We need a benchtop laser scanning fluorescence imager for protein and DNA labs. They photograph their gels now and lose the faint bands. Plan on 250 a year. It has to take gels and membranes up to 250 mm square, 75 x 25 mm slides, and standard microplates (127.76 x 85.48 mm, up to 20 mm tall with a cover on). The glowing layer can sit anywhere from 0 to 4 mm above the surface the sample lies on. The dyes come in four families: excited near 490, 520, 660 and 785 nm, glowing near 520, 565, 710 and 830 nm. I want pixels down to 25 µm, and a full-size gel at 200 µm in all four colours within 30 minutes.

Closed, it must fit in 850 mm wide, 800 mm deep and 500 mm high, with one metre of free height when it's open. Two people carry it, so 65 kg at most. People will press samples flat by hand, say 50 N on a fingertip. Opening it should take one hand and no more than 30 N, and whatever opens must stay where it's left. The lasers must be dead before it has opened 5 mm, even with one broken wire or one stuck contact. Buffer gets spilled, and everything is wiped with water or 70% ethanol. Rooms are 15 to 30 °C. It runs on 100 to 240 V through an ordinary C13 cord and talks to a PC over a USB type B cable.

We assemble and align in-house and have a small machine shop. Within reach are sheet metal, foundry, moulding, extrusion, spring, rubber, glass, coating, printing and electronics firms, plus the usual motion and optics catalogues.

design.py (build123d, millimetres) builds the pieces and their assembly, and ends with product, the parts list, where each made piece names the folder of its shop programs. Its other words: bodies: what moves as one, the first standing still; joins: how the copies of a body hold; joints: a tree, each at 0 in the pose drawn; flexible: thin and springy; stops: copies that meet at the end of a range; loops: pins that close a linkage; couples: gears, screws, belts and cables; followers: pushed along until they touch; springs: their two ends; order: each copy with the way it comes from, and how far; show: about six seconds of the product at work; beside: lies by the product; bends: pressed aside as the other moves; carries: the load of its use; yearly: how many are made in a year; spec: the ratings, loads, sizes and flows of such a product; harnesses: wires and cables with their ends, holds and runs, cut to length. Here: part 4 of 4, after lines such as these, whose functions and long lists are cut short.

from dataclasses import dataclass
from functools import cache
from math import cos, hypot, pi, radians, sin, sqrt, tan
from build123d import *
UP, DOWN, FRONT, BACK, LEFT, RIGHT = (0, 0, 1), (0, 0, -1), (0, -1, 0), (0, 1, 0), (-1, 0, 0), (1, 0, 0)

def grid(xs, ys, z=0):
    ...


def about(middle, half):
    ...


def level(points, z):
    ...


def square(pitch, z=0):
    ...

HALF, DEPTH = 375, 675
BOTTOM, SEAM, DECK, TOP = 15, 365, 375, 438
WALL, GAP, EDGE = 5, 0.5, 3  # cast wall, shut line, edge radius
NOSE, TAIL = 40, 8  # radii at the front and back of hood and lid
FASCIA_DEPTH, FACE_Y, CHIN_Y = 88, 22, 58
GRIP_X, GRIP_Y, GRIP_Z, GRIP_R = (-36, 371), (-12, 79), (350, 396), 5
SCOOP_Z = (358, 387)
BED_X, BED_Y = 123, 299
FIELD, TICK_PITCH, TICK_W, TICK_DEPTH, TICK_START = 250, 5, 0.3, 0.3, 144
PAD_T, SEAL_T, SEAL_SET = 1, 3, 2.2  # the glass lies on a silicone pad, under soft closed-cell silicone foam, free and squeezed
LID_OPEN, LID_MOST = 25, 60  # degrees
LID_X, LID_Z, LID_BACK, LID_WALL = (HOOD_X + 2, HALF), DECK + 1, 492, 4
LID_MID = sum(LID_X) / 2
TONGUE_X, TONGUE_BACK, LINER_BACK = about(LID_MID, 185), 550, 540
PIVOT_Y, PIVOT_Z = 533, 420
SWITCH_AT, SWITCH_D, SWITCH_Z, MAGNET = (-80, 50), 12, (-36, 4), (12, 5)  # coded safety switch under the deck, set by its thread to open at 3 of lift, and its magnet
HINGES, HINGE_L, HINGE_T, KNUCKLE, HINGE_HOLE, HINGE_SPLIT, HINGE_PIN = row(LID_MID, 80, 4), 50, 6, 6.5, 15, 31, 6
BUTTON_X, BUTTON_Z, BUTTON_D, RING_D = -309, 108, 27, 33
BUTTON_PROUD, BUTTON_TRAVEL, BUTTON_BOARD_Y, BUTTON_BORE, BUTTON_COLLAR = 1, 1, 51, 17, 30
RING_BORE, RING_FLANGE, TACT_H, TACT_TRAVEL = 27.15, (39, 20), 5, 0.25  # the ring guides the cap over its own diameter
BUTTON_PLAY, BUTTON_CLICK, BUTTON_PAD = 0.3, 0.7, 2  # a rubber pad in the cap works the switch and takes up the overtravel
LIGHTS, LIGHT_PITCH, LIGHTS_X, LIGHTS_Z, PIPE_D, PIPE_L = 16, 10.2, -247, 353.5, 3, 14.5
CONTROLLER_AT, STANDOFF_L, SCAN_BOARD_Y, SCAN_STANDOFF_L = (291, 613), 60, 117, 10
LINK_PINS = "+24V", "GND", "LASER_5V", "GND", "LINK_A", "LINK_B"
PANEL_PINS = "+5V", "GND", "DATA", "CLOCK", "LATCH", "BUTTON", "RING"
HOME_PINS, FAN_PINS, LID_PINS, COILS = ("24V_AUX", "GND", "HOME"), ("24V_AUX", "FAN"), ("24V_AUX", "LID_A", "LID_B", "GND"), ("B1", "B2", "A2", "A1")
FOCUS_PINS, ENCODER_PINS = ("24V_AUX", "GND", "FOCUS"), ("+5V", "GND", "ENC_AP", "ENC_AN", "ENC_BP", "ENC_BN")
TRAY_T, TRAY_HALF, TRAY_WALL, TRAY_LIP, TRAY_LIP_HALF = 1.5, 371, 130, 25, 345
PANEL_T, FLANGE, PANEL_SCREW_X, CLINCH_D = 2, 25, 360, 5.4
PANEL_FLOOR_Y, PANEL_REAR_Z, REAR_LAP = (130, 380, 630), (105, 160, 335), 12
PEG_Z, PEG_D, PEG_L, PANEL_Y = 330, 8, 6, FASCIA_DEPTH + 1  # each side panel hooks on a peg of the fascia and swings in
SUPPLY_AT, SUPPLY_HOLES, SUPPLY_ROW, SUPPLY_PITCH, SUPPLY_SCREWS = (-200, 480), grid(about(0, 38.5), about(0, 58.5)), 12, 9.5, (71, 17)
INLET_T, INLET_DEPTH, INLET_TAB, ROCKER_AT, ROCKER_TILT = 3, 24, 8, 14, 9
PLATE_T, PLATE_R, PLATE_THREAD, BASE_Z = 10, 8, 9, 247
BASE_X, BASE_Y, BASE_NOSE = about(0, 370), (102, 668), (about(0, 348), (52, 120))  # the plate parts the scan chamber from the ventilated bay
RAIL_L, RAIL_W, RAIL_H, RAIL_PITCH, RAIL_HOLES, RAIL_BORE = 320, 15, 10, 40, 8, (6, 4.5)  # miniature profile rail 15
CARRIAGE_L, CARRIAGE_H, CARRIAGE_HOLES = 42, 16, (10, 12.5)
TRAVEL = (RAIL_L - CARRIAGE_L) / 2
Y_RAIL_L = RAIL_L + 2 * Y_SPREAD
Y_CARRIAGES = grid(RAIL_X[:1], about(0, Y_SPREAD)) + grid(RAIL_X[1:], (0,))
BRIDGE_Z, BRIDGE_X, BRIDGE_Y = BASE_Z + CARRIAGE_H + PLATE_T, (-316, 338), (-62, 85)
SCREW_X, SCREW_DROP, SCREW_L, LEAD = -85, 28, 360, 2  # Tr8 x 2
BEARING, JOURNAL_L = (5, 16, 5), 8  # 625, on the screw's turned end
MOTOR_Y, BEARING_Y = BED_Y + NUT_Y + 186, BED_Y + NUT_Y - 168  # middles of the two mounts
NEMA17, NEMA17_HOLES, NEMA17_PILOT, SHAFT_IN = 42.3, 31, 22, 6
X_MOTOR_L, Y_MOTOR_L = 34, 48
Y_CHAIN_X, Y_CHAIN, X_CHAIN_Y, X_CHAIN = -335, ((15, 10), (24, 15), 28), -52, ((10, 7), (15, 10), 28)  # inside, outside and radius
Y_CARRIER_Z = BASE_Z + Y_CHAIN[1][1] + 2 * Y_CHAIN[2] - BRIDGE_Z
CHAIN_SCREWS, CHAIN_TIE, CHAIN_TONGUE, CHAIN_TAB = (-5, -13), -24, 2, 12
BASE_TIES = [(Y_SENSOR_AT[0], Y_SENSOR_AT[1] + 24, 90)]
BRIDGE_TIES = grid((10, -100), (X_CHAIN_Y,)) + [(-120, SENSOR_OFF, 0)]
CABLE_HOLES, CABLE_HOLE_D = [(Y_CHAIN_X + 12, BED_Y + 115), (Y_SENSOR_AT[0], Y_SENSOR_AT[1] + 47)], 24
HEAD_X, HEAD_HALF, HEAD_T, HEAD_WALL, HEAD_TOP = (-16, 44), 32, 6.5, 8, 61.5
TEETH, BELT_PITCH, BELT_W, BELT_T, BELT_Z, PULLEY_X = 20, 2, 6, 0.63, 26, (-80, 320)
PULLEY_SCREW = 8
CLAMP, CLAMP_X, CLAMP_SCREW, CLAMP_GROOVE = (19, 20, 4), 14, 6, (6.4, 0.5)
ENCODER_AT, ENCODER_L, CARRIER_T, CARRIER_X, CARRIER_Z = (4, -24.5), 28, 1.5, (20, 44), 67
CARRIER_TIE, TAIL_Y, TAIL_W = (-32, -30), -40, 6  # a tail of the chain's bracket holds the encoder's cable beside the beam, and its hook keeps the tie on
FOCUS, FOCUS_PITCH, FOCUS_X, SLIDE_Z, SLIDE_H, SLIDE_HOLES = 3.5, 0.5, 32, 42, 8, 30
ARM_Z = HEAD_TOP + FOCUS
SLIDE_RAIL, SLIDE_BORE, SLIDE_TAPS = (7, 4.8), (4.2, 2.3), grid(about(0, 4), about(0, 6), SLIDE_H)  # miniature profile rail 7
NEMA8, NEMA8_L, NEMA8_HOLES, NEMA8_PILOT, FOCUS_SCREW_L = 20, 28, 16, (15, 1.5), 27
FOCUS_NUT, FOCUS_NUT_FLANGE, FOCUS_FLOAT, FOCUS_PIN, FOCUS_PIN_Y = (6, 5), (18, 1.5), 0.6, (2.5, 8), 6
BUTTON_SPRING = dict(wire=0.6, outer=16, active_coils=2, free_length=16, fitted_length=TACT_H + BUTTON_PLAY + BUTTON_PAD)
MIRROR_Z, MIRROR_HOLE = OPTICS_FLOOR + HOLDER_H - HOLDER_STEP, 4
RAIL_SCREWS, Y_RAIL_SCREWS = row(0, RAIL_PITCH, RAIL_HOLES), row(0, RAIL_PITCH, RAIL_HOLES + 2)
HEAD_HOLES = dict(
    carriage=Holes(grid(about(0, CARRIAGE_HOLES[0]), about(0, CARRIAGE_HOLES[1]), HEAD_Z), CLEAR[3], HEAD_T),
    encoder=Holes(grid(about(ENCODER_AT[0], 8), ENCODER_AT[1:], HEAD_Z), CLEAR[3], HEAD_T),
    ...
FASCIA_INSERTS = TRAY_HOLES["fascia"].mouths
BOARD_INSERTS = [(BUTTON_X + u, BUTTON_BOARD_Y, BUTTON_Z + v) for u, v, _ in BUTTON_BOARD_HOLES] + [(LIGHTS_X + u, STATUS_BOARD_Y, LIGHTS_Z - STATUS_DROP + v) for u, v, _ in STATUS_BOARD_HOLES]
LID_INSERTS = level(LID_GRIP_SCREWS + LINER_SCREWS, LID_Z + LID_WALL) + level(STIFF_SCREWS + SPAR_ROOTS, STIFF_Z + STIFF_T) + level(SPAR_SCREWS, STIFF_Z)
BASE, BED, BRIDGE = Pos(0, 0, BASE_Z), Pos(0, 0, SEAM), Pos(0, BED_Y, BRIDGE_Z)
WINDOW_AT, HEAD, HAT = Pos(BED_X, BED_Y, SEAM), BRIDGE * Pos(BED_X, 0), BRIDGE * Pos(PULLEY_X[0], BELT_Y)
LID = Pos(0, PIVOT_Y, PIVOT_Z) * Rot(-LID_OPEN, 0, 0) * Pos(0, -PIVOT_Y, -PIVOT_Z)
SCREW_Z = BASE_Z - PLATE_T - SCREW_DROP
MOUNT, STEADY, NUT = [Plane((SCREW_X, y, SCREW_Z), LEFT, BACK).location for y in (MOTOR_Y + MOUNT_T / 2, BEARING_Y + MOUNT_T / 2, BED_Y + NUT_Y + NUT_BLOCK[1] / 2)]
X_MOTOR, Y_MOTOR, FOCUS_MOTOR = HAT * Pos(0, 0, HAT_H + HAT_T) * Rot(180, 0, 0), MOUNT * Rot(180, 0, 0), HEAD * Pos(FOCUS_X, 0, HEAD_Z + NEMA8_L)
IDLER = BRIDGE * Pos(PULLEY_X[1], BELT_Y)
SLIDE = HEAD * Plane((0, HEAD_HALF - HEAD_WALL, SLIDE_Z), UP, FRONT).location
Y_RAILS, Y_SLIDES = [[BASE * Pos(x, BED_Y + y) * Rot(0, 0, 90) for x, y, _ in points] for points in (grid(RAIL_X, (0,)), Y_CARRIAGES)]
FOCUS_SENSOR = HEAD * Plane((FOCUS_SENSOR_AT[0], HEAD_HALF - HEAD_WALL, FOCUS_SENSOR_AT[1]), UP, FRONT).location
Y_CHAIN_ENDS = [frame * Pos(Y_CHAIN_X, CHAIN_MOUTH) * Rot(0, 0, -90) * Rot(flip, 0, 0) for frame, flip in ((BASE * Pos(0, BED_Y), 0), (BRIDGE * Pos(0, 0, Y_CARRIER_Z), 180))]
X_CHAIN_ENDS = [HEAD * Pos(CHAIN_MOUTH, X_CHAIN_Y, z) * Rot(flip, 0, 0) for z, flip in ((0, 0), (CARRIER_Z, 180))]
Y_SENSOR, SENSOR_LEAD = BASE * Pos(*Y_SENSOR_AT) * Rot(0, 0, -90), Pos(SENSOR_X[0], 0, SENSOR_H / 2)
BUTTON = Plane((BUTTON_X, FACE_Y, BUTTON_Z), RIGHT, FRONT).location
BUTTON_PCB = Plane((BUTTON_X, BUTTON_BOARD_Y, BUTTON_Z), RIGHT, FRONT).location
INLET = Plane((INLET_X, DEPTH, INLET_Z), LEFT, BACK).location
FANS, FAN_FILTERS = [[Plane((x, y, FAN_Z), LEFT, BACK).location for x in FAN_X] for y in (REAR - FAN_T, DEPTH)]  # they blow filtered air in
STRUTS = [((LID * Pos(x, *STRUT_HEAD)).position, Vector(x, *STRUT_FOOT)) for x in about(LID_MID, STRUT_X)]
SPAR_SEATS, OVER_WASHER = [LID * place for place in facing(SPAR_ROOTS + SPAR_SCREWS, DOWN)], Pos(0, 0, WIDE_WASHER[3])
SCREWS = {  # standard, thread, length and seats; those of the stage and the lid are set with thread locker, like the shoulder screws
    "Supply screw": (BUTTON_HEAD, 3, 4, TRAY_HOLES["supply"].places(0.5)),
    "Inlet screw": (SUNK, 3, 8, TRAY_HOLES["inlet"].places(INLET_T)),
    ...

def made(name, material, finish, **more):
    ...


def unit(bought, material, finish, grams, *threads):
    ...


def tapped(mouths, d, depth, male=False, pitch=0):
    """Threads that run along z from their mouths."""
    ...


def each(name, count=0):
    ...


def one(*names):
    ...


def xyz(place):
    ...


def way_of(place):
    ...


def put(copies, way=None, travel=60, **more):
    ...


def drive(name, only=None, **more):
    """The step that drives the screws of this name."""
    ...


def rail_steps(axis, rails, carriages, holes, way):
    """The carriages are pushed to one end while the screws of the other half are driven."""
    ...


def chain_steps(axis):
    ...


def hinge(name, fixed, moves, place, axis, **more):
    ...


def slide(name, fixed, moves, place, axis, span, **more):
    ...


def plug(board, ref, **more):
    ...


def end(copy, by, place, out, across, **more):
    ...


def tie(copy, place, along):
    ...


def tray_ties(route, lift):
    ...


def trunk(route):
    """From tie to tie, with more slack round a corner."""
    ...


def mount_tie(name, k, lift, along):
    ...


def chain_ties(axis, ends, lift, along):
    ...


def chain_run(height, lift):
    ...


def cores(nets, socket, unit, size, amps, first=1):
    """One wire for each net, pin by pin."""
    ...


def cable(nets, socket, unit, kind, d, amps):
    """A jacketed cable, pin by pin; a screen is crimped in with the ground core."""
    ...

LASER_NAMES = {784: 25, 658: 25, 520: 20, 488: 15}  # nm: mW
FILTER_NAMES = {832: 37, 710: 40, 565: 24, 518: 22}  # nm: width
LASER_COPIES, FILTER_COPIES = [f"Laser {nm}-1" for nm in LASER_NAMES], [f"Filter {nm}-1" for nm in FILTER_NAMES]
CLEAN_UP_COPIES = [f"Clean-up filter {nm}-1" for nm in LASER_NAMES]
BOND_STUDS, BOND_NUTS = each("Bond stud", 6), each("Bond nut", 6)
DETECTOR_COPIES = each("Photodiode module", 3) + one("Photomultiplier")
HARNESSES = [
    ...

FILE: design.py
    {"name": "Head", "after": "Scan board screw-1",
     "ends": {**{ref: plug("Scan", ref) for ref in ("J4", "J13")}, "motor": end("Focus motor-1", "lead", FOCUS_MOTOR * Pos(0, -NEMA8 / 2, 8 - NEMA8_L), FRONT, RIGHT),
              "sensor": end("Focus home sensor-1", "lead", FOCUS_SENSOR * SENSOR_LEAD, DOWN, RIGHT),
              "encoder": end("Encoder head-1", "lead", HEAD * Pos(ENCODER_AT[0] - ENCODER_L / 2, ENCODER_AT[1], CARRIAGE_H / 2), LEFT, BACK)},
     "holds": {**{f"tie {k}": mount_tie("Bridge", k, 2.6, RIGHT) for k in (1, 2)}, **chain_ties("X", X_CHAIN_ENDS, 2.6, RIGHT),
               "tail": tie("Chain bracket-1", HEAD * Pos(CARRIER_TIE[0] + TAIL_W, TAIL_Y, CARRIER_Z + CARRIER_T + 1.8), LEFT)},
     "runs": [*[{"via": [ref, 215, xyz(BRIDGE * Pos(BRIDGE_TIES[1][0] - 15, -10, CARRIER_Z)), "tie 2"], "cover": "sleeve"} for ref in ("J4", "J13")], {"via": ["tie 2", 111, "tie 1", 130, "fixed"], "cover": "ties"}, chain_run(CARRIER_Z, 2.6),
              *[["moving", length, *[xyz(HEAD * Pos(0, y, CARRIER_Z + 7)) for y in (X_CHAIN_Y, -HEAD_HALF)], part] for part, length in (("motor", 110), ("sensor", 145))], ["moving", 48, "tail", 118, xyz(HEAD * Pos(CARRIER_TIE[0] - 20, CARRIER_TIE[1], CARRIER_Z / 2)), "encoder"]],
     "wires": cores([f"Z_{coil}" for coil in COILS], "J4", "motor", "AWG28 flex", 0.2) + cores(FOCUS_PINS, "J4", "sensor", "AWG28 flex", 0.02, 5),
     "cables": [cable(ENCODER_PINS, "J13", "encoder", "0.05 screened robot cable", 3.2, 0.1)]},
    {"name": "Stage", "after": "Base screw-1",
     "ends": {**{ref: plug("Controller", ref) for ref in ("J3", "J4", "J6")}, "scan": plug("Scan", "J1"),
              "motor": end("Y motor-1", "lead", (SCREW_X, MOTOR_Y + Y_MOTOR_L, SCREW_Z - NEMA17 / 2), DOWN, RIGHT),
              "sensor": end("Y home sensor-1", "lead", Y_SENSOR * SENSOR_LEAD, BACK, RIGHT)},
     "holds": {**tray_ties("stage", 4.8), **chain_ties("Y", Y_CHAIN_ENDS, 2.5, FRONT), "home": mount_tie("Base", 1, 1.7, BACK)},
     "runs": [["J3", 145, "tie 1"], ["J4", 145, "tie 1"], ["J6", 135, "tie 1"], trunk("stage"), {"via": ["tie 6", 315, [*CABLE_HOLES[0], BASE_Z - PLATE_T], "fixed"], "cover": "braid"},
              chain_run(BRIDGE_Z + Y_CARRIER_Z - BASE_Z, 2.5), ["moving", 105, xyz(Y_CHAIN_ENDS[1] * Pos(3 * CHAIN_TIE, 0, -10)), "scan"],
              ["tie 4", 235, "motor"], ["tie 4", 355, [*CABLE_HOLES[1], BASE_Z - PLATE_T], "home", 19, "sensor"]],
     "wires": cores(LINK_PINS, "J6", "scan", "AWG22 flex", 0.8),
     "cables": [cable([f"Y_{coil}" for coil in COILS], "J3", "motor", "0.25 cable", 4.8, 1.4), cable(HOME_PINS, "J4", "sensor", "0.08 cable", 3, 0.02)]},
    {"name": "Status", "after": "Front board screw-1",
     "ends": {"button": plug("Button", "J2"), "status": plug("Status", "J1")},
     "holds": {"tape": {"by": "tape", "on": "Fascia-1", "at": [BUTTON_X, FACE_Y + WALL + 2.5, BASE_Z], "along": list(UP)}},
     "runs": [["button", 145, "tape", 100, "status"]], "cables": [cable(PANEL_PINS[:5], "button", "status", "0.14 cable", 4.2, 0.1)]},
    {"name": "Front", "after": "Bed screw-1",
     "ends": {**{ref: plug("Controller", ref) for ref in ("J5", "J9")}, "button": plug("Button", "J1"), "switch": end("Lid switch-1", "lead", BED * Pos(*SWITCH_AT, SWITCH_Z[0]), DOWN, RIGHT)},
     "holds": tray_ties("front", 4.2),
     "runs": [["J5", 140, "tie 1"], ["J9", 150, "tie 1"], trunk("front")["via"], ["tie 8", 195, "button"], ["tie 6", 395, [SWITCH_AT[0], BASE_NOSE[1][0] - 6, BASE_Z - 2 * PLATE_T], "switch"]],
     "cables": [cable(PANEL_PINS, "J9", "button", "0.14 cable", 4.7, 0.15), cable(LID_PINS, "J5", "switch", "0.14 cable", 3.9, 0.02)]},
]

SILVER, BLUE, BLACK, PLAIN = "#b9b9ba paint", "#17378a paint", "black anodised", "aluminium"
SHOWN_SCREWS = {"Deck screw": "stainless steel", "Deck grip screw": BLUE, "Scale screw": "blackened stainless steel"}
RESIN, ALLOY, SHEET_ALLOY, STEEL = "cast polyurethane", "aluminium 6061-T6", "aluminium 5052-H32", "steel DC01"
ORIGIN = [(0, 0, 0)]
LID_DOWN = way_of(LID * Rot(180, 0, 0))
LID_UP, UNDER_LID = way_of(LID), [[0, -30, 6], [0, -560, 0]]
FIXED, MOVING, STRUT_WASHERS = each("Fixed leaf", len(HINGES)), each("Moving leaf", len(HINGES)), each("Strut washer", 8)
LID_LOADS = [*map(list, zip(FIXED, MOVING)), *each("Strut tube", 2), *each("Catch magnet", 2), "bought friction hinges"]
STRUT_L = (STRUTS[0][0] - STRUTS[0][1]).length
PLATE_COPIES = ["Mirror-1", *each("Dichroic", 3), "Pierced mirror-1", "Mirror-2", *each("Dichroic", 6)[3:], "Mirror-3"]
RAIL_15, Y_RAIL_15 = [f"profile rail and carriage miniature 15, standard, preloaded, {length} long, 4.61 kN" for length in (RAIL_L, Y_RAIL_L)]
RAIL_7 = "profile rail and carriage miniature 7, standard, 38 long, 0.98 kN"
Y_STEPPER, X_STEPPER = f"lead screw stepper motor 17 x 48, Tr8 x 2, {SCREW_L} long, end turned to 5, 2 A", "hybrid stepper motor NEMA 17, 34 long, D shaft 5, 0.26 N m, 1.2 A"
FOCUS_STEPPER = "lead screw stepper motor 8 x 28, M4 x 0.5, rear mounting, 0.2 A"
TORQUE_HINGE, GAS_SPRING = "friction torque hinge 50 x 50, 1.5 N m, 500 N, for M5", "gas spring 6/15 with two eyes, 120 N, stroke 40, length 145"
FILTER_UNIT = "fan filter 80 x 80 with a black foam mat under a snap-on cover"
INLET_UNIT, FAN_UNIT = "IEC appliance inlet with switch and fuse, C14, 10 A, screwed", "axial fan 80 x 80 x 25, 24 V 2.4 W, 64 m3/h"

TACT_UNIT = "tactile switch 6 x 6 x 5, surface mount, 1.6 N"
MOTOR_TAPS = tapped(square(NEMA17_HOLES), 3, -4.5)
CARRIAGE = unit(RAIL_15, "bearing steel", "ground steel", 59, tapped(grid(*[about(0, half) for half in CARRIAGE_HOLES], CARRIAGE_H), 3, -4))
WASHER_UNIT = unit("heavy washer M4, 4.3 x 12 x 1.6, DIN 7349", "mild steel S235", "zinc steel", 1.2)
BUFFER_UNIT = unit("rubber stop buffer 15 x 15, stud M4 x 10", "rubber", "black rubber", 5, tapped(ORIGIN, 4, 10, True))
SENSOR_UNIT = unit("inductive proximity sensor 8 x 11 x 25, side sensing, 24 V NPN, 0.3 W", "PBT-GF30", "black plastic", 8)
STRUT_PIN_UNIT = unit("shoulder screw 6 x 10, M5, ISO 7379, 12.9", "alloy steel", "blackened steel", 5.9, tapped(ORIGIN, 5, -9.5, True))
LENS_UNIT = unit("achromat 12.5, f 25", "glass", "clear", 2)
TIE_UNIT = unit("adhesive cable tie mount 12 x 12", "PA6", "black plastic", 0.4)

product = {
    "name": "Laser scanning fluorescence imager",
    "yearly": 250,
    "pieces": {
        **made("Fascia", RESIN, SILVER), **made("Top cover", RESIN, SILVER), **made("Lid shell", RESIN, SILVER), **made("Lid liner", RESIN, "#1c1b1a paint"),
        **made("Deck grip", RESIN, BLUE), **made("Lid grip", RESIN, BLUE),
        **made("Right panel", SHEET_ALLOY, BLUE), **made("Left panel", SHEET_ALLOY, BLUE), **made("Rear cover", STEEL, "black paint"),
        **made("Tray", STEEL, "dark grey paint"), **made("Fan baffle", STEEL, "black paint"), **made("Vent hood", STEEL, "black paint"), **made("Lid stiffener", "mild steel S235", "zinc steel"),
        **made("Motor bracket", STEEL, "zinc steel"), **made("Chain bracket", SHEET_ALLOY, BLACK), **made("Optics cover", SHEET_ALLOY, BLACK), **made("Board shelf", SHEET_ALLOY, BLACK),
        **made("Lid spar", "aluminium 6063-T6", PLAIN), **made("Scale frame", ALLOY, BLACK), **made("Bed glass", "borosilicate glass 3.3", "clear"),
        **made("Glass pad", "silicone", "black rubber"), **made("Mat", "silicone", "black rubber"), **made("Glass seal", "foam", "black foam"), **made("Sill seal", "foam", "black foam"), **made("Lid gasket", "foam", "black foam"),
        **made("Base plate", ALLOY, BLACK), **made("Bed plate", ALLOY, BLACK), **made("Bridge", ALLOY, BLACK),
        **made("Motor mount", ALLOY, BLACK), **made("Bearing block", ALLOY, BLACK), **made("Nut block", ALLOY, BLACK), **made("Hinge block", ALLOY, BLACK),
        **made("Head body", ALLOY, BLACK), **made("Lens arm", ALLOY, BLACK), **made("Belt clamp", ALLOY, BLACK), **made("Optics housing", ALLOY, BLACK),
        **made("Leg", ALLOY, PLAIN), **made("Post", ALLOY, BLACK), **made("Idler post", ALLOY, BLACK), **made("Pinhole tube", ALLOY, BLACK), **made("Mirror holder", ALLOY, BLACK),
        **made("Focus nut", "brass C360", "brass", threads=tapped([(0, 0, -FOCUS_NUT[1])], 4, FOCUS_NUT[1] + FOCUS_NUT_FLANGE[1], pitch=FOCUS_PITCH)),
        **made("Light ring", "PC", "clear"), **made("Button cap", ALLOY, PLAIN),
        **made("Focus spring", "stainless steel 304", "stainless steel"), **made("Button spring", "stainless steel 304", "stainless steel"),
        **made("Controller board", "FR4", "green"), **made("Scan board", "FR4", "green"), **made("Button board", "FR4", "black"), **made("Status board", "FR4", "black"),
        **{name: {"bought": f"{standard} {'M' * (standard != 'TAPPING')}{d}x{length}", **({"finish": SHOWN_SCREWS[name]} if name in SHOWN_SCREWS else {})} for name, (standard, d, length, _) in SCREWS.items()},
        "Fascia insert": {"bought": "INSERT M4x8"}, "Lid insert": {"bought": "INSERT M4x8"}, "Panel nut": {"bought": "CLINCH M4"}, "Baffle nut": {"bought": "CLINCH M4"},
        "Scan standoff": {"bought": "STANDOFF M3x10"}, "Hood standoff": {"bought": "STANDOFF M3x16"}, "Earth stud": {"bought": "STUD M4x12"}, "Earth nut": {"bought": "ISO10511 M4"}, **{f"{name} nut": {"bought": "ISO4032 M3"} for name in ("Inlet", "X carrier", "Y carrier")},
        "Bond stud": {"bought": "STUD M4x10"}, "Bond nut": {"bought": "ISO10511 M4"}, "Earth tab": unit("earth tab 4.8 x 0.8 for M4, bent 90 degrees", "brass", "tin", 0.8), "Supply washer": {"bought": "ISO7089 M3"},
        "Switch nut": {"bought": "ISO4035 M12x1"}, "Dowel": {"bought": "ISO2338 4x16"}, "Focus pin": {"bought": "ISO2338 2.5x8"}, "O-ring": {"bought": "ORING 8x2"}, "Catch magnet": {"bought": "MAGNET 20x3"},
        "Fascia washer": WASHER_UNIT, "Spar washer": WASHER_UNIT, "Earth washer": unit("serrated lock washer M4, DIN 6798 A", "spring steel", "zinc steel", 0.15),
        "Idler shim": unit("bearing shim 5 x 7 x 0.5", "stainless steel 304", "stainless steel", 0.07),
        "Fan filter frame": unit(FILTER_UNIT, "ABS", "black plastic", 16), "Fan filter mat": unit(FILTER_UNIT, "foam", "black foam", 1),
        "Bearing outer ring": {"bought": "BEARING 625"}, "Bearing inner ring": {"bought": "BEARING 625"},
        "Foot": unit("rubber foot with stud 30 x 15, M8 x 20, 40 kg", "rubber", "black rubber", 26, tapped(ORIGIN, 8, 20, True)),
        "Controller standoff": unit("hexagon standoff M4 x 60, female-female, 7 across flats, brass", "brass", "brass", 17, tapped(ORIGIN, 4, 12), tapped([(0, 0, STANDOFF_L)], 4, -12)),
        "Power supply": unit("mains power supply in a metal case, 85 to 264 V in, 24 V 150 W out", "aluminium", PLAIN, 480, tapped(SUPPLY_HOLES, 3, 3)),
        "Mains inlet": unit(INLET_UNIT, "PA6", "black plastic", 28), "Mains rocker": unit(INLET_UNIT, "PC", "black plastic", 1.5),
        "Fan frame": unit(FAN_UNIT, "PBT-GF30", "black plastic", 44), "Fan rotor": unit(FAN_UNIT, "PBT-GF30", "dark grey plastic", 30),
        "Tact switch": unit(TACT_UNIT, "PA6", "black plastic", 0.25), "Tact plunger": unit(TACT_UNIT, "acetal (POM)", "grey plastic", 0.03),
        "Button pad": {"bought": "FOOT 6x2"}, "Light pipe": unit("light pipe 3 x 14.5 with collar, rear mounting", "PC", "clear", 0.1),
        "Y rail": unit(Y_RAIL_15, "bearing steel", "ground steel", 425), "X rail": unit(RAIL_15, "bearing steel", "ground steel", 340), "Y carriage": {**CARRIAGE, "bought": Y_RAIL_15}, "X carriage": CARRIAGE,
        "Focus rail": unit(RAIL_7, "bearing steel", "ground steel", 8), "Focus carriage": unit(RAIL_7, "bearing steel", "ground steel", 10, tapped(SLIDE_TAPS, 2, -2.5)),
        "Y buffer": BUFFER_UNIT, "X buffer": BUFFER_UNIT, "Y home sensor": SENSOR_UNIT, "X home sensor": SENSOR_UNIT,
        "Focus home sensor": unit("inductive proximity sensor 8 x 11 x 25, end sensing, 24 V NPN, 0.3 W", "PBT-GF30", "black plastic", 8),
        "Y chain": unit("drag chain 10 x 15 inside, R 28, 280 long, opening from outside", "PA6-GF30", "black plastic", 55), "Y end bracket": unit("end bracket with tie bar, 15 wide", "PA6-GF30", "black plastic", 2),
        "X chain": unit("drag chain 7 x 10 inside, R 28, 280 long, opening from outside", "PA6-GF30", "black plastic", 22), "X end bracket": unit("end bracket with tie bar, 10 wide", "PA6-GF30", "black plastic", 1),
        "Base tie mount": TIE_UNIT, "Bridge tie mount": TIE_UNIT,
        "Y motor": unit(Y_STEPPER, "laminated steel", "black paint", 364, MOTOR_TAPS),
        "Lead screw": unit(Y_STEPPER, "stainless steel 304", "stainless steel", 119, tapped([(0, 0, 3)], 8, SCREW_L - JOURNAL_L - 3, True, LEAD)),
        "Lead nut": unit("anti-backlash flange nut Tr8 x 2, spring preloaded to 20 N", "acetal (POM)", "black plastic", 7, tapped([(0, 0, 25)], 8, -25, pitch=LEAD)),
        "X motor": unit(X_STEPPER, "laminated steel", "black paint", 216, MOTOR_TAPS), "X motor shaft": unit(X_STEPPER, "stainless steel 303", "ground steel", 4),
        "Focus motor": unit(FOCUS_STEPPER, "laminated steel", "black paint", 58, tapped(square(NEMA8_HOLES, -NEMA8_L), 2, 4)),
        "Focus screw": unit(FOCUS_STEPPER, "stainless steel 303", "stainless steel", 3, tapped([(0, 0, 2)], 4, FOCUS_SCREW_L - 2, True, FOCUS_PITCH)),
        "Pulley": unit("toothed pulley GT2 with hub, 20 teeth, for a 6 mm belt, bore 5", "aluminium", PLAIN, 6, [{"male": False, "d": 3, "pitch": 0.5, "from": [2.5, 0, -PULLEY_SCREW], "to": [8, 0, -PULLEY_SCREW]}]),
        "Idler": unit("idler pulley GT2, 20 teeth, 6 mm belt, on ball bearings, bore 5", "aluminium", PLAIN, 5),
        "Belt": {**unit("timing belt GT2, 6 wide, endless, 840 long, 420 teeth", "rubber", "black rubber", 6), "flexible": True},
        "Idler screw": unit("shoulder screw 5 x 10, M4, 12.9", "alloy steel", "blackened steel", 4, tapped(ORIGIN, 4, -8, True)),
        "Focus stop": unit("shoulder screw 4 x 10, M3, 12.9", "alloy steel", "blackened steel", 2.1, tapped(ORIGIN, 3, -7, True)),
        "Strut foot pin": STRUT_PIN_UNIT, "Strut head pin": STRUT_PIN_UNIT, "Strut washer": {"bought": "ISO7089 M6"}, "Strut nut": {"bought": "ISO4035 M5"},
        "Encoder head": unit("optical linear encoder read head, 5 um, RS-422, 5 V 0.5 W", "aluminium", "black paint", 10, tapped(level(HEAD_HOLES["encoder"].mouths, CARRIAGE_H), 3, -6)),
        "Encoder tape": unit("encoder scale tape 6 x 320, self-adhesive", "stainless steel 304", "brass", 3),
        "Head mirror": unit("right-angle prism mirror 15, protected silver", "glass", "chrome", 4), "Objective": LENS_UNIT, "Detector lens": LENS_UNIT,
        "Mirror": unit("front-surface mirror 20 x 18 x 1", "glass", "chrome", 0.9), "Pierced mirror": unit(f"front-surface mirror 20 x 18 x 1 with a hole of {MIRROR_HOLE} at 45 degrees", "glass", "chrome", 0.9),
        "Dichroic": unit("long-pass dichroic plate 20 x 18 x 1 for 45 degrees, from a set of six", "glass", "clear", 0.9),
        **{f"Laser {nm}": unit(f"laser diode module 12 x 40, {nm} nm {mw} mW, 5 V 1 W, with driver", "brass", "brass", 25) for nm, mw in LASER_NAMES.items()},
        **{f"Filter {nm}": unit(f"band-pass filter {nm}/{width} nm, 12.5 in a ring", "glass", "clear", 1.5) for nm, width in FILTER_NAMES.items()},
        **{f"Clean-up filter {nm}": unit(f"laser line filter {nm}/10 nm, 12 x 3 in a ring", "glass", "clear", 0.9) for nm in LASER_NAMES},
        "Photodiode module": unit("avalanche photodiode module with bias supply and amplifier, 5 V 0.5 W", "aluminium", "black paint", 45),
        "Photomultiplier": unit("photomultiplier module with high-voltage supply and amplifier, 5 V 0.3 W", "aluminium", "black paint", 60),
        "Lid switch": unit("coded magnetic safety switch M12 x 40, two normally open contacts, 24 V 0.2 A", "PBT-GF30", "red plastic", 12, tapped([(0, 0, SWITCH_Z[0])], SWITCH_D, SWITCH_Z[1] - SWITCH_Z[0], True)),
        "Magnet": unit("coded actuator 12 x 5 for a magnetic safety switch", "PBT-GF30", "red plastic", 2),
        "Fixed leaf": unit(TORQUE_HINGE, "zinc", "black paint", 71), "Moving leaf": unit(TORQUE_HINGE, "zinc", "black paint", 49),
        "Strut tube": unit(GAS_SPRING, "mild steel S235", "black paint", 45), "Strut rod": unit(GAS_SPRING, "steel C45", "chrome", 23),
    },
    "bodies": {
        "frame": ["Tray-1"],
        "lid": [*one("Lid shell", "Lid liner", "Lid grip", "Lid gasket", "Lid stiffener", "Magnet"), *each("Lid insert", len(LID_INSERTS)), *MOVING, *each("Strut head pin", 2), *each("Strut nut", 2), *STRUT_WASHERS[4:],
                "Catch magnet-2", *each("Lid spar", 2), *each("Spar washer", len(SPAR_SEATS)), *[copy for name in ("Moving leaf", "Stiffener", "Spar root", "Spar", "Lid") for copy in each(f"{name} screw")]],
        **{f"strut {part} {k}": [f"Strut {part}-{k}"] for part in ("tube", "rod") for k in (1, 2)},
        "bridge": [*one("Bridge", "Nut block", "Lead nut", "X rail", "X home sensor", "Encoder tape", "X chain", "Y end bracket", "Motor bracket", "X motor", "Idler post", "Idler screw", "Belt", "Optics housing", "Optics cover", "Board shelf", "Scan board"),
                   *each("Y carriage", len(Y_CARRIAGES)), *LASER_COPIES, *CLEAN_UP_COPIES, *FILTER_COPIES, *DETECTOR_COPIES, *PLATE_COPIES, *each("Mirror holder", 10), *each("Bridge tie mount", len(BRIDGE_TIES)),
                   *[copy for name in ("X buffer", "Idler shim", "Dowel", "Y carrier nut", "Y carrier screw") for copy in each(name, 2)],
                   *[copy for name in ("Detector lens", "Pinhole tube", "O-ring", "Scan standoff") for copy in each(name, 4)],
                   *[copy for name in ("Lead nut", "Y carriage", "Nut block", "X rail", "X sensor", "X chain", "Bracket", "X motor", "Idler post", "Optics", "Holder", "Tilt", "Tilt lock", "Laser", "Detector", "Optics cover", "Scan board") for copy in each(f"{name} screw")]],
        "head": [*one("Head body", "X carriage", "Belt clamp", "Chain bracket", "Encoder head", "Head mirror", "Focus rail", "Focus motor", "Focus stop", "Focus spring", "Focus home sensor", "X end bracket"), *each("X carrier nut", 2),
                 *[copy for name in ("X carriage", "Encoder", "Focus motor", "Focus sensor", "Slide", "Clamp", "Chain bracket", "X carrier") for copy in each(f"{name} screw")]],
        "lens": [*one("Lens arm", "Focus carriage", "Focus nut", "Focus pin", "Objective"), *each("Arm screw")],
        # the motor's own bearings take the screw's thrust; the far bearing only steadies its end
        "lead screw": one("Lead screw", "Bearing inner ring"), "pulley": one("Pulley", "X motor shaft", "Pulley screw"), "idler": one("Idler"), "focus screw": one("Focus screw"),
        "button": one("Button cap", "Button pad"), "plunger": one("Tact plunger"), "rocker": one("Mains rocker"), "fan 1": ["Fan rotor-1"], "fan 2": ["Fan rotor-2"],
    },
    "joins": [
        *[[copy, "Fascia-1", "overmould"] for copy in each("Fascia insert", len(FASCIA_INSERTS + BOARD_INSERTS))],
        *[[copy, "Lid shell-1", "overmould"] for copy in each("Lid insert", len(LID_INSERTS))],
        *[[copy, "Right panel-1" if k < 6 else "Left panel-1", "press"] for k, copy in enumerate(each("Panel nut", 12))],
        *[[stud, host, "press"] for stud, host in zip(BOND_STUDS, one("Tray", "Tray", "Tray", "Right panel", "Left panel", "Rear cover"))],
        *[[copy, f"{host}-1", "press"] for name, count, host in (("Earth stud", 2, "Tray"), ("Scan standoff", 4, "Board shelf"), ("Focus pin", 1, "Lens arm"),
                                                                 ("Dowel", 2, "Bridge"), ("Baffle nut", 2, "Fan baffle"), ("Hood standoff", 4, "Vent hood")) for copy in each(name, count)],
        *[[copy, f"{host}-1", "glue"] for name, count, host in (("Light ring", 1, "Fascia"), ("Button pad", 1, "Button cap"), ("Magnet", 1, "Lid grip"), ("Lid gasket", 1, "Lid liner"), ("Objective", 1, "Lens arm"), ("Head mirror", 1, "Head body"), ("Encoder tape", 1, "Bridge"),
                                                                ("Light pipe", LIGHTS, "Fascia"), ("Bearing outer ring", 1, "Bearing block"), ("Base tie mount", len(BASE_TIES), "Base plate"), ("Bridge tie mount", len(BRIDGE_TIES), "Bridge")) for copy in each(name, count)],
        *[[plate, holder, "glue"] for plate, holder in zip(PLATE_COPIES, each("Mirror holder", 10))],
        *[[magnet, grip, "glue"] for magnet, grip in zip(each("Catch magnet", 2), one("Deck grip", "Lid grip"))],
        ["Tact switch-1", "Button board-1", "solder"],
    ],
    "joints": [
        hinge("lid", "frame", "lid", (LID_MID, PIVOT_Y, PIVOT_Z), LEFT, range=[-LID_OPEN, LID_MOST - LID_OPEN], holds_by=["Fixed leaf-1", "Moving leaf-1"]),
        *[hinge(f"strut {k + 1}", "lid", f"strut tube {k + 1}", top, RIGHT) for k, (top, _) in enumerate(STRUTS)],
        *[slide(f"strut rod {k + 1}", f"strut tube {k + 1}", f"strut rod {k + 1}", base, (base - top).normalized(), (round(105 - STRUT_L, 1), round(145 - STRUT_L, 1))) for k, (top, base) in enumerate(STRUTS)],
        slide("bridge", "frame", "bridge", Y_RAILS[0] * Pos(0, 0, RAIL_H), BACK, (-TRAVEL, TRAVEL)),
        hinge("lead screw", "frame", "lead screw", MOUNT, BACK, range=[-TRAVEL * 360 / LEAD, TRAVEL * 360 / LEAD]),
        slide("head", "bridge", "head", HEAD * Pos(0, 0, RAIL_H), RIGHT, (-TRAVEL, TRAVEL)),
        hinge("pulley", "bridge", "pulley", HAT * Pos(0, 0, BELT_Z), UP, range=[-TRAVEL * 180 / TEETH, TRAVEL * 180 / TEETH]),
        hinge("idler", "bridge", "idler", IDLER * Pos(0, 0, BELT_Z), UP),
        slide("focus", "head", "lens", SLIDE, UP, (-FOCUS, FOCUS)),
        hinge("focus screw", "head", "focus screw", FOCUS_MOTOR, UP, range=[-FOCUS * 360 / FOCUS_PITCH, FOCUS * 360 / FOCUS_PITCH]),
        slide("button", "frame", "button", BUTTON, BACK, (0, BUTTON_TRAVEL)),
        slide("plunger", "frame", "plunger", BUTTON_PCB * Pos(0, 0, TACT_H), BACK, (0, TACT_TRAVEL)),
        hinge("rocker", "frame", "rocker", INLET * Pos(0, ROCKER_AT, INLET_T - 1), DOWN, range=[0, 2 * ROCKER_TILT]),
        *[hinge(f"fan {k + 1}", "frame", f"fan {k + 1}", place, BACK) for k, place in enumerate(FANS)],
    ],
    "stops": [
        {"joint": "lid", "at": -LID_OPEN, "between": ["Lid gasket-1", "Top cover-1"]}, {"joint": "lid", "at": LID_MOST - LID_OPEN, "between": ["Lid stiffener-1", "Hinge block-1"]},
        *[{"joint": joint, "at": at, "between": [f"{axis} carriage-{riders[k]}", f"{axis} buffer-{k + 1}"]} for joint, axis, riders in (("bridge", "Y", (1, 2)), ("head", "X", (1, 1))) for k, at in enumerate((-TRAVEL, TRAVEL))],
        {"joint": "focus", "at": -FOCUS, "between": ["Lens arm-1", "Head body-1"]}, {"joint": "focus", "at": FOCUS, "between": ["Lens arm-1", "Focus stop-1"]},
        {"joint": "button", "at": 0, "between": ["Button cap-1", "Light ring-1"]}, {"joint": "button", "at": BUTTON_TRAVEL, "between": ["Button cap-1", "Button board-1"]},
    ],
    "loops": [{"between": [f"strut rod {k + 1}", "frame"], "at": xyz(base), "axis": list(RIGHT)} for k, (_, base) in enumerate(STRUTS)],
    "couples": [
        {"follows": "bridge", "drive": "lead screw", "ratio": -LEAD / 360, "between": ["Lead nut-1", "Lead screw-1"]},
        {"follows": "focus", "drive": "focus screw", "ratio": -FOCUS_PITCH / 360, "between": ["Focus nut-1", "Focus screw-1"]},
        {"follows": "idler", "drive": "pulley", "between": ["Idler-1", "Pulley-1"], "belt": "Belt-1"},
        {"follows": "head", "drive": "pulley", "ratio": TEETH / 180, "between": ["Belt clamp-1", "Pulley-1"], "belt": "Belt-1"},
    ],
    "followers": [{"joint": "plunger", "between": ["Tact plunger-1", "Button pad-1"], "toward": -1}],
    "bends": [["Button pad-1", "Tact plunger-1"]],
    "springs": [
        {"copy": "Focus spring-1", "from": ["head", xyz(FOCUS_MOTOR * Pos(0, 0, NEMA8_PILOT[1]))], "to": ["lens", xyz(HEAD * Pos(FOCUS_X, 0, ARM_Z))]},
        {"copy": "Button spring-1", "from": ["frame", xyz(BUTTON_PCB)], "to": ["button", xyz(BUTTON_PCB * Pos(0, 0, BUTTON_SPRING["fitted_length"]))]},
    ],
    "harnesses": HARNESSES,
    "carries": [{"on": ["Bed glass-1"], "newtons": 50}],
    "beside": ["Mat-1"],
    "spec": {
        "size": [2 * HALF, 700, None], "grams": 55000, "volts": 230, "watts": 150, "wetted": one("Bed glass", "Scale frame", "Glass seal", "Sill seal", "Top cover", "Mat") + each("Scale screw"), "meets": ["water", "ethanol"], "range_c": [15, 30],
        # rated: the motors' holding torques, which fall with speed
        "work": [{"drive": "lead screw", "by": "motor", "out": "bridge", "travel": FIELD, "newtons": 10, "rated": 450},
                 {"drive": "pulley", "by": "motor", "out": "head", "travel": FIELD, "newtons": 8, "rated": 260},
                 {"drive": "focus screw", "by": "motor", "out": "focus", "travel": 2 * FOCUS, "newtons": 1, "rated": 18}],
        "acts": [
            {"act": "key press", "joint": "button", "from": 0, "to": BUTTON_CLICK, "grip": "Button cap-1", "at": xyz(BUTTON * Pos(0, 0, BUTTON_PROUD)), "hold": "Tray-1",
             "by": ["Button spring-1", "Button pad-1", "bought tactile switch"], "curve": [[0, 1.5], [BUTTON_PLAY, 1.6], [0.5, 3.2], [0.6, 2.7], [BUTTON_CLICK, 7]], "source": "worked"},
            {"act": "open the lid", "joint": "lid", "from": -LID_OPEN, "to": LID_MOST - LID_OPEN, "grip": "Lid grip-1", "at": xyz(LID * Pos(sum(GRIP_X) / 2, GRIP_Y[0] / 2, SCOOP_Z[1])), "hold": "Tray-1",
             "by": LID_LOADS, "curve": [[-LID_OPEN, 27], [2 - LID_OPEN, 16], [0, 18], [LID_MOST - LID_OPEN, 16]], "source": "worked"},
            {"act": "lay a plate on the glass", "mate": "SBS plate", "at": [BED_X, BED_Y, SEAM - SEAL_SET], "hold": "Bed glass-1", "by": ["its weight"], "curve": [[0, 0.6], [30, 0.6]], "source": "worked"},
            {"act": "shut the lid", "joint": "lid", "from": LID_MOST - LID_OPEN, "to": -LID_OPEN, "grip": "Lid shell-1", "at": xyz(LID * Pos(LID_MID, 2 * NOSE, TOP)), "hold": "Tray-1",
             "by": [*LID_LOADS, "Lid gasket-1"], "curve": [[LID_MOST - LID_OPEN, 9], [0, 8], [1 - LID_OPEN, 10], [-LID_OPEN, 15]], "source": "worked"},
        ],
    },
    "order": [
        put("Tray"), put(each("Earth stud", 2), BACK, 20), put(each("Earth washer", 2), FRONT, 20), put(BOND_STUDS[:3], DOWN, 15), put(each("Leg", 4), UP), put(each("Foot", 4), DOWN, 25),
        put("Power supply", UP), put(each("Supply washer", 4), DOWN, 10), drive("Supply screw"), put(one("Mains inlet", "Mains rocker"), BACK), drive("Inlet screw"), put(each("Inlet nut", 2), FRONT, 10), put(each("Earth nut", 2), FRONT, 20),
        put(each("Fan frame", 2) + each("Fan rotor", 2), FRONT), put(each("Fan filter frame", 2) + each("Fan filter mat", 2), BACK), drive("Fan screw"),
        {"group": "baffle", "steps": [put("Fan baffle"), put(each("Baffle nut", 2), UP, 10)]}, put("@baffle", UP, 120), drive("Baffle screw"),
        {"group": "hood", "steps": [put("Vent hood"), put(each("Hood standoff", 4), UP, 20)]}, put("@hood", UP), drive("Hood screw"),
        put(each("Controller standoff", 4), UP), drive("Standoff screw"), put("Controller board", UP), drive("Controller screw"),
        {"group": "Y drive", "steps": [
            put(one("Y motor", "Lead screw")), put("Motor mount", FRONT, SCREW_L + 10), drive("Y motor screw"), put("Lead nut", FRONT, SCREW_L), put("Nut block", FRONT, SCREW_L),
            put(each("Lead nut screw")[:2], path=[[0, 15, 0], [40, 0, 0]]), put(each("Lead nut screw")[2:], path=[[0, 15, 0], [-40, 0, 0]]),
            {"group": "steady", "steps": [put("Bearing block"), put(one("Bearing outer ring", "Bearing inner ring"), BACK, 10)]}, put("@steady", FRONT, 20)]},
        {"group": "optics", "steps": [
            put("Optics housing"),
            *[{"group": f"plate {k}", "steps": [put([f"Mirror holder-{k}"]), put([f"Tilt screw-{k}", f"Tilt lock screw-{k}"], UP, 20), put([plate], UP, 20)]} for k, plate in enumerate(PLATE_COPIES, 1)],
            *[put(f"@plate {k + 1}", UP) for k in range(10)], drive("Holder screw"), put(CLEAN_UP_COPIES, FRONT), put(LASER_COPIES, FRONT), drive("Laser screw"),
            put(FILTER_COPIES, BACK), put(each("Detector lens", 4), BACK), put(each("Pinhole tube", 4), BACK), put(each("O-ring", 4), BACK), put(DETECTOR_COPIES, BACK), drive("Detector screw")]},
        {"group": "head", "steps": [put("Head body"), put(one("Focus motor", "Focus screw"), UP), drive("Focus motor screw"), put("Encoder head", DOWN), drive("Encoder screw")]},
        {"group": "shelf", "steps": [put("Board shelf"), put(each("Scan standoff", 4), DOWN, 15), *chain_steps("Y")]},
        {"group": "lens", "steps": [put("Lens arm"), put("Focus pin", UP, 10), put("Objective", DOWN, 40)]},
        {"group": "X drive", "steps": [put("Motor bracket"), put(one("X motor", "X motor shaft"), UP), drive("X motor screw"), put("Pulley", DOWN), drive("Pulley screw")]},
        {"group": "bridge", "steps": [
            put("Bridge"), put(each("Dowel", 2), UP, 15), *rail_steps("X", 1, 1, RAIL_SCREWS, RIGHT), put("Encoder tape", UP), put(each("Bridge tie mount", len(BRIDGE_TIES)), UP),
            put("@head", UP), drive("X carriage screw"), put("Focus home sensor", UP), drive("Focus sensor screw"),
            put(one("Focus rail", "Focus carriage"), UP), drive("Slide screw"), put("Focus spring", UP, 30), put("@lens", UP), drive("Arm screw"),
            put("Focus stop", UP, 25), put("Focus nut", UP, 20), put("Head mirror", LEFT), put("X chain", FRONT), drive("X chain screw"),
            {"group": "chain bracket", "steps": [put("Chain bracket"), *chain_steps("X")]}, put("@chain bracket", LEFT, 40), drive("Chain bracket screw"),
            put("@X drive", UP), drive("Bracket screw"), put("Idler post", UP), drive("Idler post screw"), put(["Idler shim-1"], UP), put("Idler", UP), put(["Idler shim-2"], UP), put("Idler screw", UP, 25),
            put("Belt", in_place="wound"), put("Belt clamp", path=[[0, CLAMP[2], 0], [0, 0, 60]]), drive("Clamp screw"), put("@optics", UP), drive("Optics screw", travel=60),
            put("@shelf", UP), drive("Optics cover screw", range(4, 8)), put("Optics cover", UP), drive("Optics cover screw", range(4)), put("Scan board", UP), drive("Scan board screw")]},
        {"group": "stage", "steps": [
            put("Base plate"), *rail_steps("Y", 2, len(Y_CARRIAGES), Y_RAIL_SCREWS, BACK), put("@Y drive", DOWN, 80), drive("Mount screw"), put("Y chain", UP), drive("Y chain screw"), put(each("Base tie mount", len(BASE_TIES)), UP),
            put(each("Post", 4), UP), drive("Post screw"), put("@bridge", UP, 120), drive("Y carriage screw"), drive("Nut block screw")]},
        put("@stage", UP, 100), drive("Base screw"),
        {"group": "fascia", "steps": [
            put("Fascia"), put(each("Fascia insert", len(FASCIA_INSERTS + BOARD_INSERTS)), BACK, 12), put(each("Light pipe", LIGHTS), BACK, 20), put("Status board", BACK, 80),
            put("Light ring", BACK, 80), put("Button cap", BACK, 80), put("Button pad", BACK, 80), put("Button spring", BACK, 80),
            {"group": "button board", "steps": [put("Button board"), put(one("Tact switch", "Tact plunger"), FRONT, 10)]}, put("@button board", BACK, 80), drive("Front board screw")]},
        put("@fascia", FRONT, 100), put(each("Fascia washer", 2), BACK, 10), drive("Fascia screw"), put(each("Fascia washer", 4)[2:], UP, 10), drive("Fascia lug screw"),
        {"group": "bed", "steps": [put("Bed plate"), put(each("Hinge block", len(HINGES)), UP), drive("Hinge block screw"), put("Lid switch", DOWN, 30), put("Switch nut", DOWN, 35)]},
        put("@bed", UP), drive("Bed screw"),
        *[step for name, side, nuts, stud in zip(("Right panel", "Left panel"), (1, -1), (each("Panel nut", 6), each("Panel nut", 12)[6:]), BOND_STUDS[3:]) for step in (
            {"group": name, "steps": [put(name), put(nuts[:3], UP, 10), put(nuts[3:], FRONT, 10), put([stud], DOWN, 15)]},
            put(f"@{name}", turn={"at": [side * (HALF - FLANGE), PANEL_Y, PEG_Z], "axis": list(DOWN), "angle": side * 2.5}, path=[[0, PEG_L + 1, 0], [side * 60, 0, 0]]))],
        drive("Panel screw"), drive("Corner screw"),
        *[put([BOND_NUTS[k] for k in nuts], path=[[0, 0, TRAY_WALL], [-side * FLANGE, 0, 0], [0, 170, 0]]) for side, nuts in ((1, (0, 3)), (-1, (1, 2, 4)))],
        put("Top cover", UP, 80), drive("Deck screw"), {"group": "deck grip", "steps": [put("Deck grip"), put(["Catch magnet-1"], DOWN, 10)]}, put("@deck grip", UP), drive("Deck grip screw"),
        put("Glass pad", UP), put("Bed glass", UP), put(one("Glass seal", "Sill seal"), UP), put("Scale frame", UP), drive("Scale screw"),
        {"group": "lid frame", "steps": [put("Lid stiffener"), put(FIXED + MOVING, LID_DOWN), drive("Moving leaf screw")]}, put("@lid frame", FRONT), drive("Fixed leaf screw"),
        *[step for k, (out, back) in enumerate(((LEFT, RIGHT), (RIGHT, LEFT)), 1) for step in (
            put([f"Strut tube-{k}", f"Strut rod-{k}"], turn={"at": xyz(STRUTS[k - 1][1]), "axis": list(RIGHT), "angle": 15}, path=UNDER_LID),
            put(STRUT_WASHERS[2 * k - 2:2 * k] + STRUT_WASHERS[2 * k + 2:2 * k + 4], path=UNDER_LID),
            put([f"Strut foot pin-{k}"], out, 25), put([f"Strut head pin-{k}"], back, 25), put([f"Strut nut-{k}"], out, 10))],
        {"group": "shell", "steps": [put("Lid shell"), put(each("Lid insert", len(LID_INSERTS)), LID_DOWN, 12)]}, put("@shell", UP, 100), drive("Stiffener screw"),
        put(each("Lid spar", 2), LID_DOWN, 20), put(each("Spar washer", len(SPAR_SEATS)), LID_DOWN, 25), drive("Spar root screw", travel=35), drive("Spar screw", travel=35),
        {"group": "liner", "steps": [put("Lid liner"), put("Lid gasket", LID_DOWN, 10)]},
        put("@liner", turn={"at": xyz(LID * Pos(LID_MID, LINER_BACK, LID_Z)), "axis": list(RIGHT), "angle": 15}, path=[[0, -20, 5], [0, -560, 0]]),
        {"group": "lid grip", "steps": [put("Lid grip"), put(["Magnet-1", "Catch magnet-2"], LID_UP, 10)]}, put("@lid grip", LID_DOWN), drive("Lid screw"),
        {"group": "rear", "steps": [put("Rear cover"), put(BOND_STUDS[5:], BACK, 15), put("Earth tab", FRONT, 15), put(BOND_NUTS[5:], FRONT, 10)]},
        put("@rear", turn={"at": [0, DEPTH, TRAY_WALL], "axis": list(LEFT), "angle": 15}, path=[[0, 0, REAR_LAP], [0, 60, 0]]), drive("Rear screw"), put("Mat", UP),
    ],
    "show": [
        {"move": {"lid": LID_MOST - LID_OPEN, "button": BUTTON_TRAVEL}, "seconds": 1}, {"light": True, "seconds": 0.3},
        {"move": {"button": 0, "pulley": -FIELD * 90 / TEETH, "lead screw": FIELD * 90 / LEAD}, "seconds": 0.8},
        {"move": {"pulley": FIELD * 90 / TEETH, "lead screw": 0}, "seconds": 0.8, "steady": True},
        {"move": {"pulley": -FIELD * 90 / TEETH, "lead screw": -FIELD * 90 / LEAD}, "seconds": 0.8, "steady": True},
        {"move": {"lid": -LID_OPEN}, "seconds": 1.5}, {"move": {"pulley": FIELD * 90 / TEETH}, "seconds": 0.5, "steady": True},
    ],
}
